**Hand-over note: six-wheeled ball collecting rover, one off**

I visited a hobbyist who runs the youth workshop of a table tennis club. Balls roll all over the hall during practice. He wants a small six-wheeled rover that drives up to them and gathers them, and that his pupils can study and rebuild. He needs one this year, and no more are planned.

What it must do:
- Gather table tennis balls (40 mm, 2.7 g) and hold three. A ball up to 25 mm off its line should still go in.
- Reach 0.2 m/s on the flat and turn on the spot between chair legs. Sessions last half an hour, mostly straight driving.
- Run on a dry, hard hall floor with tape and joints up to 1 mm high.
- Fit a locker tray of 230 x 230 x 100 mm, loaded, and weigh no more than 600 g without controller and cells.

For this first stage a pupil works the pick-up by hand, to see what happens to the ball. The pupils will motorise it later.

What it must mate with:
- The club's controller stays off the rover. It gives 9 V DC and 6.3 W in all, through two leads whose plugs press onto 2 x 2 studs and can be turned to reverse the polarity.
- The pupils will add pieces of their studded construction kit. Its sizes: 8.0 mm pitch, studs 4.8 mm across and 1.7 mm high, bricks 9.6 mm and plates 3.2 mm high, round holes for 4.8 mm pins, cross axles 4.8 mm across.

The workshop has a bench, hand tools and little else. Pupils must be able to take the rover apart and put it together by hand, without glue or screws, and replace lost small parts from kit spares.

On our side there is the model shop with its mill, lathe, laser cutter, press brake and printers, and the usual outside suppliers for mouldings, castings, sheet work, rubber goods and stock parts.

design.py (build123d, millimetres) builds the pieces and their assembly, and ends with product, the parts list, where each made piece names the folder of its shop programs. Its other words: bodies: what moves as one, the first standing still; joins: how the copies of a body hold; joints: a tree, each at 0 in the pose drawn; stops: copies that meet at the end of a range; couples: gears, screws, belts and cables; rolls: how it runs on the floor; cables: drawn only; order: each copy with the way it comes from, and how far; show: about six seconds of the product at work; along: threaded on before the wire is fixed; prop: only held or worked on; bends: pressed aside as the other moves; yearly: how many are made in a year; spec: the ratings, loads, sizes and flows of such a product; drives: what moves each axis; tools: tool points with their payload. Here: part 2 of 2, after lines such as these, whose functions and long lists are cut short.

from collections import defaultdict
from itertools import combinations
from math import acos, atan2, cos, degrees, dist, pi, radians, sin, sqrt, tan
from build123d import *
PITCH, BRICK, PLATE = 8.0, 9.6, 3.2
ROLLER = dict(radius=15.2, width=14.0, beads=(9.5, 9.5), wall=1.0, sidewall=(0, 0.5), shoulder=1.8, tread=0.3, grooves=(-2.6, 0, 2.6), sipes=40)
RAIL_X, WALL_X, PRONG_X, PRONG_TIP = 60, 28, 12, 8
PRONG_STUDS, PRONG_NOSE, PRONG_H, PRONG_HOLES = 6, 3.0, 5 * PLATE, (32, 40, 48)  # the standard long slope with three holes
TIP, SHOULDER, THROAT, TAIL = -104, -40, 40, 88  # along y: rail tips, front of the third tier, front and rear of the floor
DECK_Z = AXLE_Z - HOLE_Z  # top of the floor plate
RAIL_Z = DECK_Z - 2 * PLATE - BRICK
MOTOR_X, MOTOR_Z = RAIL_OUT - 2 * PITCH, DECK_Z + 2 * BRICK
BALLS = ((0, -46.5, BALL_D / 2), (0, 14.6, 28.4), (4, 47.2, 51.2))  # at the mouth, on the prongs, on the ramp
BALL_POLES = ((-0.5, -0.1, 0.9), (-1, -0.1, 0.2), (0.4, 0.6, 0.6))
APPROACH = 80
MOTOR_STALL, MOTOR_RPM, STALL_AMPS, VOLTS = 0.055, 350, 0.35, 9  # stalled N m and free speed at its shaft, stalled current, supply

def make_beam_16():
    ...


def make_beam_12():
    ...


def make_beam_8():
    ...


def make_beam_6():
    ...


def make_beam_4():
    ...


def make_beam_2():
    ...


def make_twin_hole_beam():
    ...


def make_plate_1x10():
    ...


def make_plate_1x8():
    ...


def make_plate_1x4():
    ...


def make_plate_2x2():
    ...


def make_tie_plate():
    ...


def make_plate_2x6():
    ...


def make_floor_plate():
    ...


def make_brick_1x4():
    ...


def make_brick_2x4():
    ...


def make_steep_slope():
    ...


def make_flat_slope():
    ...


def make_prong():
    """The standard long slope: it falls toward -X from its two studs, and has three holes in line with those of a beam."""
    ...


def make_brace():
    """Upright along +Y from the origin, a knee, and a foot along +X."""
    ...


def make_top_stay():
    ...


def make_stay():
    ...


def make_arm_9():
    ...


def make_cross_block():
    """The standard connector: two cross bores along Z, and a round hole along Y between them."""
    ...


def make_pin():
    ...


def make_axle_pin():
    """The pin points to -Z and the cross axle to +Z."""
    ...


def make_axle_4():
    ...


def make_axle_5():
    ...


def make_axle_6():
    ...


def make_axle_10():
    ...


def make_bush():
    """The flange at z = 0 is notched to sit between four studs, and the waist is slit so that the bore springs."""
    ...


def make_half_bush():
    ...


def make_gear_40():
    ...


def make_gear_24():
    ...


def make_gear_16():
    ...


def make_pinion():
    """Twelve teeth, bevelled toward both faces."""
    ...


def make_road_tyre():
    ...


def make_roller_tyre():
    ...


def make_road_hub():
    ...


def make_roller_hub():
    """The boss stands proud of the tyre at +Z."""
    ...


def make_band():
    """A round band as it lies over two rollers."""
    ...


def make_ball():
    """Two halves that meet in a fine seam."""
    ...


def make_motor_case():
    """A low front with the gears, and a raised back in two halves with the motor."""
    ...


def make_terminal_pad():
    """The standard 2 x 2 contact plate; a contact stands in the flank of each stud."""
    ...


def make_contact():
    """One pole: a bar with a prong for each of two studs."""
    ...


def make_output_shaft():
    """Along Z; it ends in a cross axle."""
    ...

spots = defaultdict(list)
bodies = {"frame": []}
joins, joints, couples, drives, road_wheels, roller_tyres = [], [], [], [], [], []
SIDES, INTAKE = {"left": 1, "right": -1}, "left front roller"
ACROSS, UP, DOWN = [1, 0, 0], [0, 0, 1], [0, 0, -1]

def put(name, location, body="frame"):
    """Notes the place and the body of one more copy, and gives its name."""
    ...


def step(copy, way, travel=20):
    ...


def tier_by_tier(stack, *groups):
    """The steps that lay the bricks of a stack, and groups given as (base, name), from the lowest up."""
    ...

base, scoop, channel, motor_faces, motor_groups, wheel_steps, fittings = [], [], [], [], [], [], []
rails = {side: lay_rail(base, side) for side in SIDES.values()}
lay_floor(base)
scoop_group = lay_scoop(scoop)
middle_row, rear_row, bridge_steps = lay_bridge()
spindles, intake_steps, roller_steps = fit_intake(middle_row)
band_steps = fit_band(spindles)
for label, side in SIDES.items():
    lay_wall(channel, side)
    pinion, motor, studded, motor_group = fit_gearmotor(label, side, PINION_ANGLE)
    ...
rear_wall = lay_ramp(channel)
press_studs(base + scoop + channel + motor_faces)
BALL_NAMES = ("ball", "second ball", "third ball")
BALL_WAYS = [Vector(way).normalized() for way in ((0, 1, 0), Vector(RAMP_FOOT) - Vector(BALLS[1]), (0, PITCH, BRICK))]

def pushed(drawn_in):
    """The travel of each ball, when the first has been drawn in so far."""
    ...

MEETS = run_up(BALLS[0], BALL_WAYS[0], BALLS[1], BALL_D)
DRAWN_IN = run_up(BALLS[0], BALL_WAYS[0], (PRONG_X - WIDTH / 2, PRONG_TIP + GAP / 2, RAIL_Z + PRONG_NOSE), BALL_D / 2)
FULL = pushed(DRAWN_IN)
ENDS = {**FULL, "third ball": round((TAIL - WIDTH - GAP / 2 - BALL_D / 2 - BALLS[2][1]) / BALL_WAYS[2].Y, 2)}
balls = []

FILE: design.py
for k, (name, at, pole, way) in enumerate(zip(BALL_NAMES, BALLS, BALL_POLES, BALL_WAYS)):
    balls.append(put("Ball", Plane(origin=at, z_dir=pole).location, name))
    joints.append({"name": name, "type": "slide", "on": "frame", "moves": name, "at": list(at), "axis": list(way), "range": [0 if k else -APPROACH, ENDS[name]],
                   "after": {ahead: FULL[ahead] for ahead in BALL_NAMES[k + 1:]}, "comes_out": k == 0, "holds_by": "load"})


def gathered(drawn_in, seconds):
    return {"move": {"roll": round(drawn_in, 2), INTAKE: -360 - round(degrees(drawn_in / ROLLER["radius"])), **pushed(drawn_in)}, "seconds": seconds, "steady": True}


def copies(name, piece):
    return [place * piece for place in spots[name]]


if __name__ == "__main__":
    beam_16, beam_8, beam_6, beam_4 = make_beam_16(), make_beam_8(), make_beam_6(), make_beam_4()
    steep_slope, plate_2x2, gear_40, half_bush, axle_pin = make_steep_slope(), make_plate_2x2(), make_gear_40(), make_half_bush(), make_axle_pin()
    assembly = Compound(children=[
        *copies("Black beam 16", beam_16),  # Black beam 16
        *copies("Red beam 16", beam_16),  # Red beam 16
        *copies("Black beam 12", make_beam_12()),  # Black beam 12
        *copies("Black beam 8", beam_8),  # Black beam 8
        *copies("White beam 8", beam_8),  # White beam 8
        *copies("Yellow beam 8", beam_8),  # Yellow beam 8
        *copies("Grey beam 8", beam_8),  # Grey beam 8
        *copies("Yellow beam 6", beam_6),  # Yellow beam 6
        *copies("Blue beam 6", beam_6),  # Blue beam 6
        *copies("White beam 4", beam_4),  # White beam 4
        *copies("Black beam 4", beam_4),  # Black beam 4
        *copies("White beam 2", make_beam_2()),  # White beam 2
        *copies("Twin hole beam", make_twin_hole_beam()),  # Twin hole beam
        *copies("Grey plate 1x10", make_plate_1x10()),  # Grey plate 1x10
        *copies("Grey plate 1x8", make_plate_1x8()),  # Grey plate 1x8
        *copies("Grey plate 1x4", make_plate_1x4()),  # Grey plate 1x4
        *copies("Yellow plate 2x2", plate_2x2),  # Yellow plate 2x2
        *copies("Black plate 2x2", plate_2x2),  # Black plate 2x2
        *copies("Black plate 2x6", make_plate_2x6()),  # Black plate 2x6
        *copies("Tie plate", make_tie_plate()),  # Tie plate
        *copies("Floor plate", make_floor_plate()),  # Floor plate
        *copies("Red brick 1x4", make_brick_1x4()),  # Red brick 1x4
        *copies("Red brick 2x4", make_brick_2x4()),  # Red brick 2x4
        *copies("Red flat slope", make_flat_slope()),  # Red flat slope
        *copies("Red steep slope", steep_slope),  # Red steep slope
        *copies("Black steep slope", steep_slope),  # Black steep slope
        *copies("Prong", make_prong()),  # Prong
        *copies("Brace", make_brace()),  # Brace
        *copies("Arm 9", make_arm_9()),  # Arm 9
        *copies("Cross block", make_cross_block()),  # Cross block
        *copies("Stay", make_stay()),  # Stay
        *copies("Top stay", make_top_stay()),  # Top stay
        *copies("Pin", make_pin()),  # Pin
        *copies("Axle pin", axle_pin),  # Axle pin
        *copies("Black axle pin", axle_pin),  # Black axle pin
        *copies("Axle 4", make_axle_4()),  # Axle 4
        *copies("Axle 5", make_axle_5()),  # Axle 5
        *copies("Axle 6", make_axle_6()),  # Axle 6
        *copies("Axle 10", make_axle_10()),  # Axle 10
        *copies("Bush", make_bush()),  # Bush
        *copies("Grey half bush", half_bush),  # Grey half bush
        *copies("Teal half bush", half_bush),  # Teal half bush
        *copies("Grey gear 40", gear_40),  # Grey gear 40
        *copies("Green gear 40", gear_40),  # Green gear 40
        *copies("Gear 24", make_gear_24()),  # Gear 24
        *copies("Gear 16", make_gear_16()),  # Gear 16
        *copies("Pinion", make_pinion()),  # Pinion
        *copies("Road hub", make_road_hub()),  # Road hub
        *copies("Road tyre", make_road_tyre()),  # Road tyre
        *copies("Roller hub", make_roller_hub()),  # Roller hub
        *copies("Roller tyre", make_roller_tyre()),  # Roller tyre
        *copies("Band", make_band()),  # Band
        *copies("Motor case", make_motor_case()),  # Motor case
        *copies("Terminal pad", make_terminal_pad()),  # Terminal pad
        *copies("Plus contact", make_contact()),  # Plus contact
        *copies("Minus contact", make_contact()),  # Minus contact
        *copies("Output shaft", make_output_shaft()),  # Output shaft
        *copies("Ball", make_ball()),  # Ball
    ])

BLACK, GREY, WHITE, YELLOW = "#141518 plastic", "#a4a6a3 plastic", "#f1eee8 plastic", "#ecc21e plastic"
RED, BLUE, GREEN, TEAL = "#dc2a1c plastic", "#1766c6 plastic", "#0b8f5c plastic", "#22b3b3 plastic"
RESIN, NYLON = "resin", "PA12"  # tough pigmented resin for the smooth bricks; dyed nylon for what carries torque
ACETAL, TYRE_RUBBER = "acetal (POM)", "rubber NR"
MOTOR = f"construction kit geared DC motor, 4 x 4 studs, {VOLTS} V, {MOTOR_RPM} rpm, {MOTOR_STALL} N m and {STALL_AMPS} A stalled"  # 42 g in all


def made(folder, finish, material=RESIN):
    return {"folder": folder, "material": material, "finish": finish}


def bought(name, finish, grams, material=ACETAL):
    return {"bought": name, "material": material, "finish": finish, "grams": grams}


def bought_axle(units):
    return bought(f"construction kit cross axle, {units} units long", BLACK, round(0.15 * units, 2))


product = {
    "name": "Six-wheeled ball collecting rover",
    "yearly": 1,  # a hobbyist's one-off
    "pieces": {
        "Black beam 16": made("beam_16", BLACK),
        "Red beam 16": made("beam_16", RED),
        "Black beam 12": made("beam_12", BLACK),
        "Black beam 8": made("beam_8", BLACK),
        "White beam 8": made("beam_8", WHITE),
        "Yellow beam 8": made("beam_8", YELLOW),
        "Grey beam 8": made("beam_8", GREY),
        "Yellow beam 6": made("beam_6", YELLOW),
        "Blue beam 6": made("beam_6", BLUE),
        "White beam 4": made("beam_4", WHITE),
        "Black beam 4": made("beam_4", BLACK),
        "White beam 2": made("beam_2", WHITE),
        "Twin hole beam": made("twin_hole_beam", WHITE),
        "Grey plate 1x10": made("plate_1x10", GREY),
        "Grey plate 1x8": made("plate_1x8", GREY),
        "Grey plate 1x4": made("plate_1x4", GREY),
        "Yellow plate 2x2": made("plate_2x2", YELLOW),
        "Black plate 2x2": made("plate_2x2", BLACK),
        "Black plate 2x6": made("plate_2x6", BLACK),
        "Tie plate": made("tie_plate", BLACK),
        "Floor plate": made("floor_plate", BLACK),
        "Red brick 1x4": made("brick_1x4", RED),
        "Red brick 2x4": made("brick_2x4", RED),
        "Red flat slope": made("flat_slope", RED),
        "Red steep slope": made("steep_slope", RED),
        "Black steep slope": made("steep_slope", BLACK),
        "Prong": made("prong", BLACK),
        "Brace": made("brace", YELLOW),
        "Arm 9": made("arm_9", BLACK),
        "Cross block": made("cross_block", BLACK),
        "Stay": made("stay", GREY),
        "Top stay": made("top_stay", GREY),
        "Grey gear 40": made("gear_40", GREY, NYLON),
        "Green gear 40": made("gear_40", GREEN, NYLON),
        "Gear 24": made("gear_24", GREY, NYLON),
        "Gear 16": made("gear_16", GREY, NYLON),
        "Pinion": made("pinion", GREY, NYLON),
        "Road hub": made("road_hub", WHITE, NYLON),
        "Roller hub": made("roller_hub", WHITE, NYLON),
        "Pin": bought("construction kit connecting pin, black", BLACK, 0.2),
        "Axle pin": bought("construction kit axle pin, grey", GREY, 0.25),
        "Black axle pin": bought("construction kit axle pin, black", BLACK, 0.25),
        **{f"Axle {units}": bought_axle(units) for units in (4, 5, 6, 10)},
        "Bush": bought("construction kit axle bush", GREY, 0.2),
        "Grey half bush": bought("construction kit half bush, grey", GREY, 0.1),
        "Teal half bush": bought("construction kit half bush, teal", TEAL, 0.1),
        "Road tyre": bought("construction kit hollow tyre 49.6 x 28", "black rubber", 13.3, TYRE_RUBBER),
        "Roller tyre": bought("construction kit hollow tyre 30.4 x 14", "black rubber", 2.5, TYRE_RUBBER),
        "Band": bought("round rubber band 32 x 2.1, 60 Shore A", "yellow rubber", 0.4, "rubber"),  # drawn as fitted, a third longer than free and that much thinner
        "Motor case": bought(MOTOR, GREY, 40, "ABS"),
        "Terminal pad": bought(MOTOR, BLACK, 0.6, "ABS"),
        "Plus contact": bought(MOTOR, "nickel", 0.1, "brass C260"),
        "Minus contact": bought(MOTOR, "nickel", 0.1, "brass C260"),
        "Output shaft": bought(MOTOR, BLACK, 1, "PA6"),
        "Ball": {"bought": "table tennis ball 40", "material": "ABS", "finish": "white plastic", "grams": 2.7, "prop": True},
    },
    "bodies": bodies,
    "joins": joins,
    "joints": joints,
    "couples": couples,
    "drives": drives,
    "tools": [{"on": "Red flat slope-1", "at": [0, THROAT + PITCH, DECK_Z + BRICK / 2], "payload_kg": 0.008}],  # three balls: two on the ramp and one in the rollers
    "rolls": {"along": [0, -1, 0], "wheels": road_wheels},  # it also steers, by driving its sides at different speeds
    "stops": [{"joint": name, "at": ENDS[name], "between": pair} for name, pair in (("ball", [balls[0], "Prong-1"]), ("third ball", [balls[2], rear_wall]))],
    "bends": [[rubber, balls[0]] for rubber in roller_tyres],
    # Supply: 9 V DC at each terminal pad, 0.35 A stalled, by a plug-in lead from a controller; neither is fitted. The polarity sets the direction.
    # Each motor: the pad's two contacts are its poles, and are wired to the brushes inside the bought case.
    # There are no wires, and no brake, encoder, sensor, fan or stop button.
    "cables": [],
    "order": [
        *motor_groups,
        scoop_group,
        *tier_by_tier(base, (RAIL_Z, "@scoop")),
        *wheel_steps,
        *tier_by_tier(channel, *((MOTOR_Z, f"@{label} gearmotor") for label in SIDES)),
        *fittings,
        step(balls[1], UP, 60),
        step(balls[2], UP, 60),
        {"group": "bridge", "steps": [*bridge_steps, *intake_steps]},
        step("@bridge", UP, 70),
        *roller_steps,
        *band_steps,
        step(balls[0], [0, -1, 0], 80),
    ],
    "show": [
        {"move": {"roll": -APPROACH, "ball": -APPROACH}, "seconds": 1.2},
        {"move": {"roll": 0, "ball": 0, INTAKE: -360}, "seconds": 2},
        gathered(MEETS, 1),
        *(gathered(MEETS + (DRAWN_IN - MEETS) * k / 4, 0.25) for k in range(1, 5)),
        {"move": {"roll": 2 * APPROACH}, "seconds": 1.6},
    ],
    "spec": {
        "size": [202, 193, 85],
        "grams": 540,
        "volts": VOLTS,
        "watts": round(2 * VOLTS * STALL_AMPS, 1),  # both motors stalled
        "loads": [
            {"joint": INTAKE, "newton_metres": 0.1},  # finger and thumb; about 0.03 N m bring a ball through and up the prongs, and beyond that the tyres slip on it
            {"on": "Prong-1", "newtons": 2.5, "way": [0, 0.6, -0.8], "at": [PRONG_X, PRONG_TIP + 1, RAIL_Z + PRONG_NOSE]},  # a ball that the rollers wedge onto the tips
        ],
    },
}
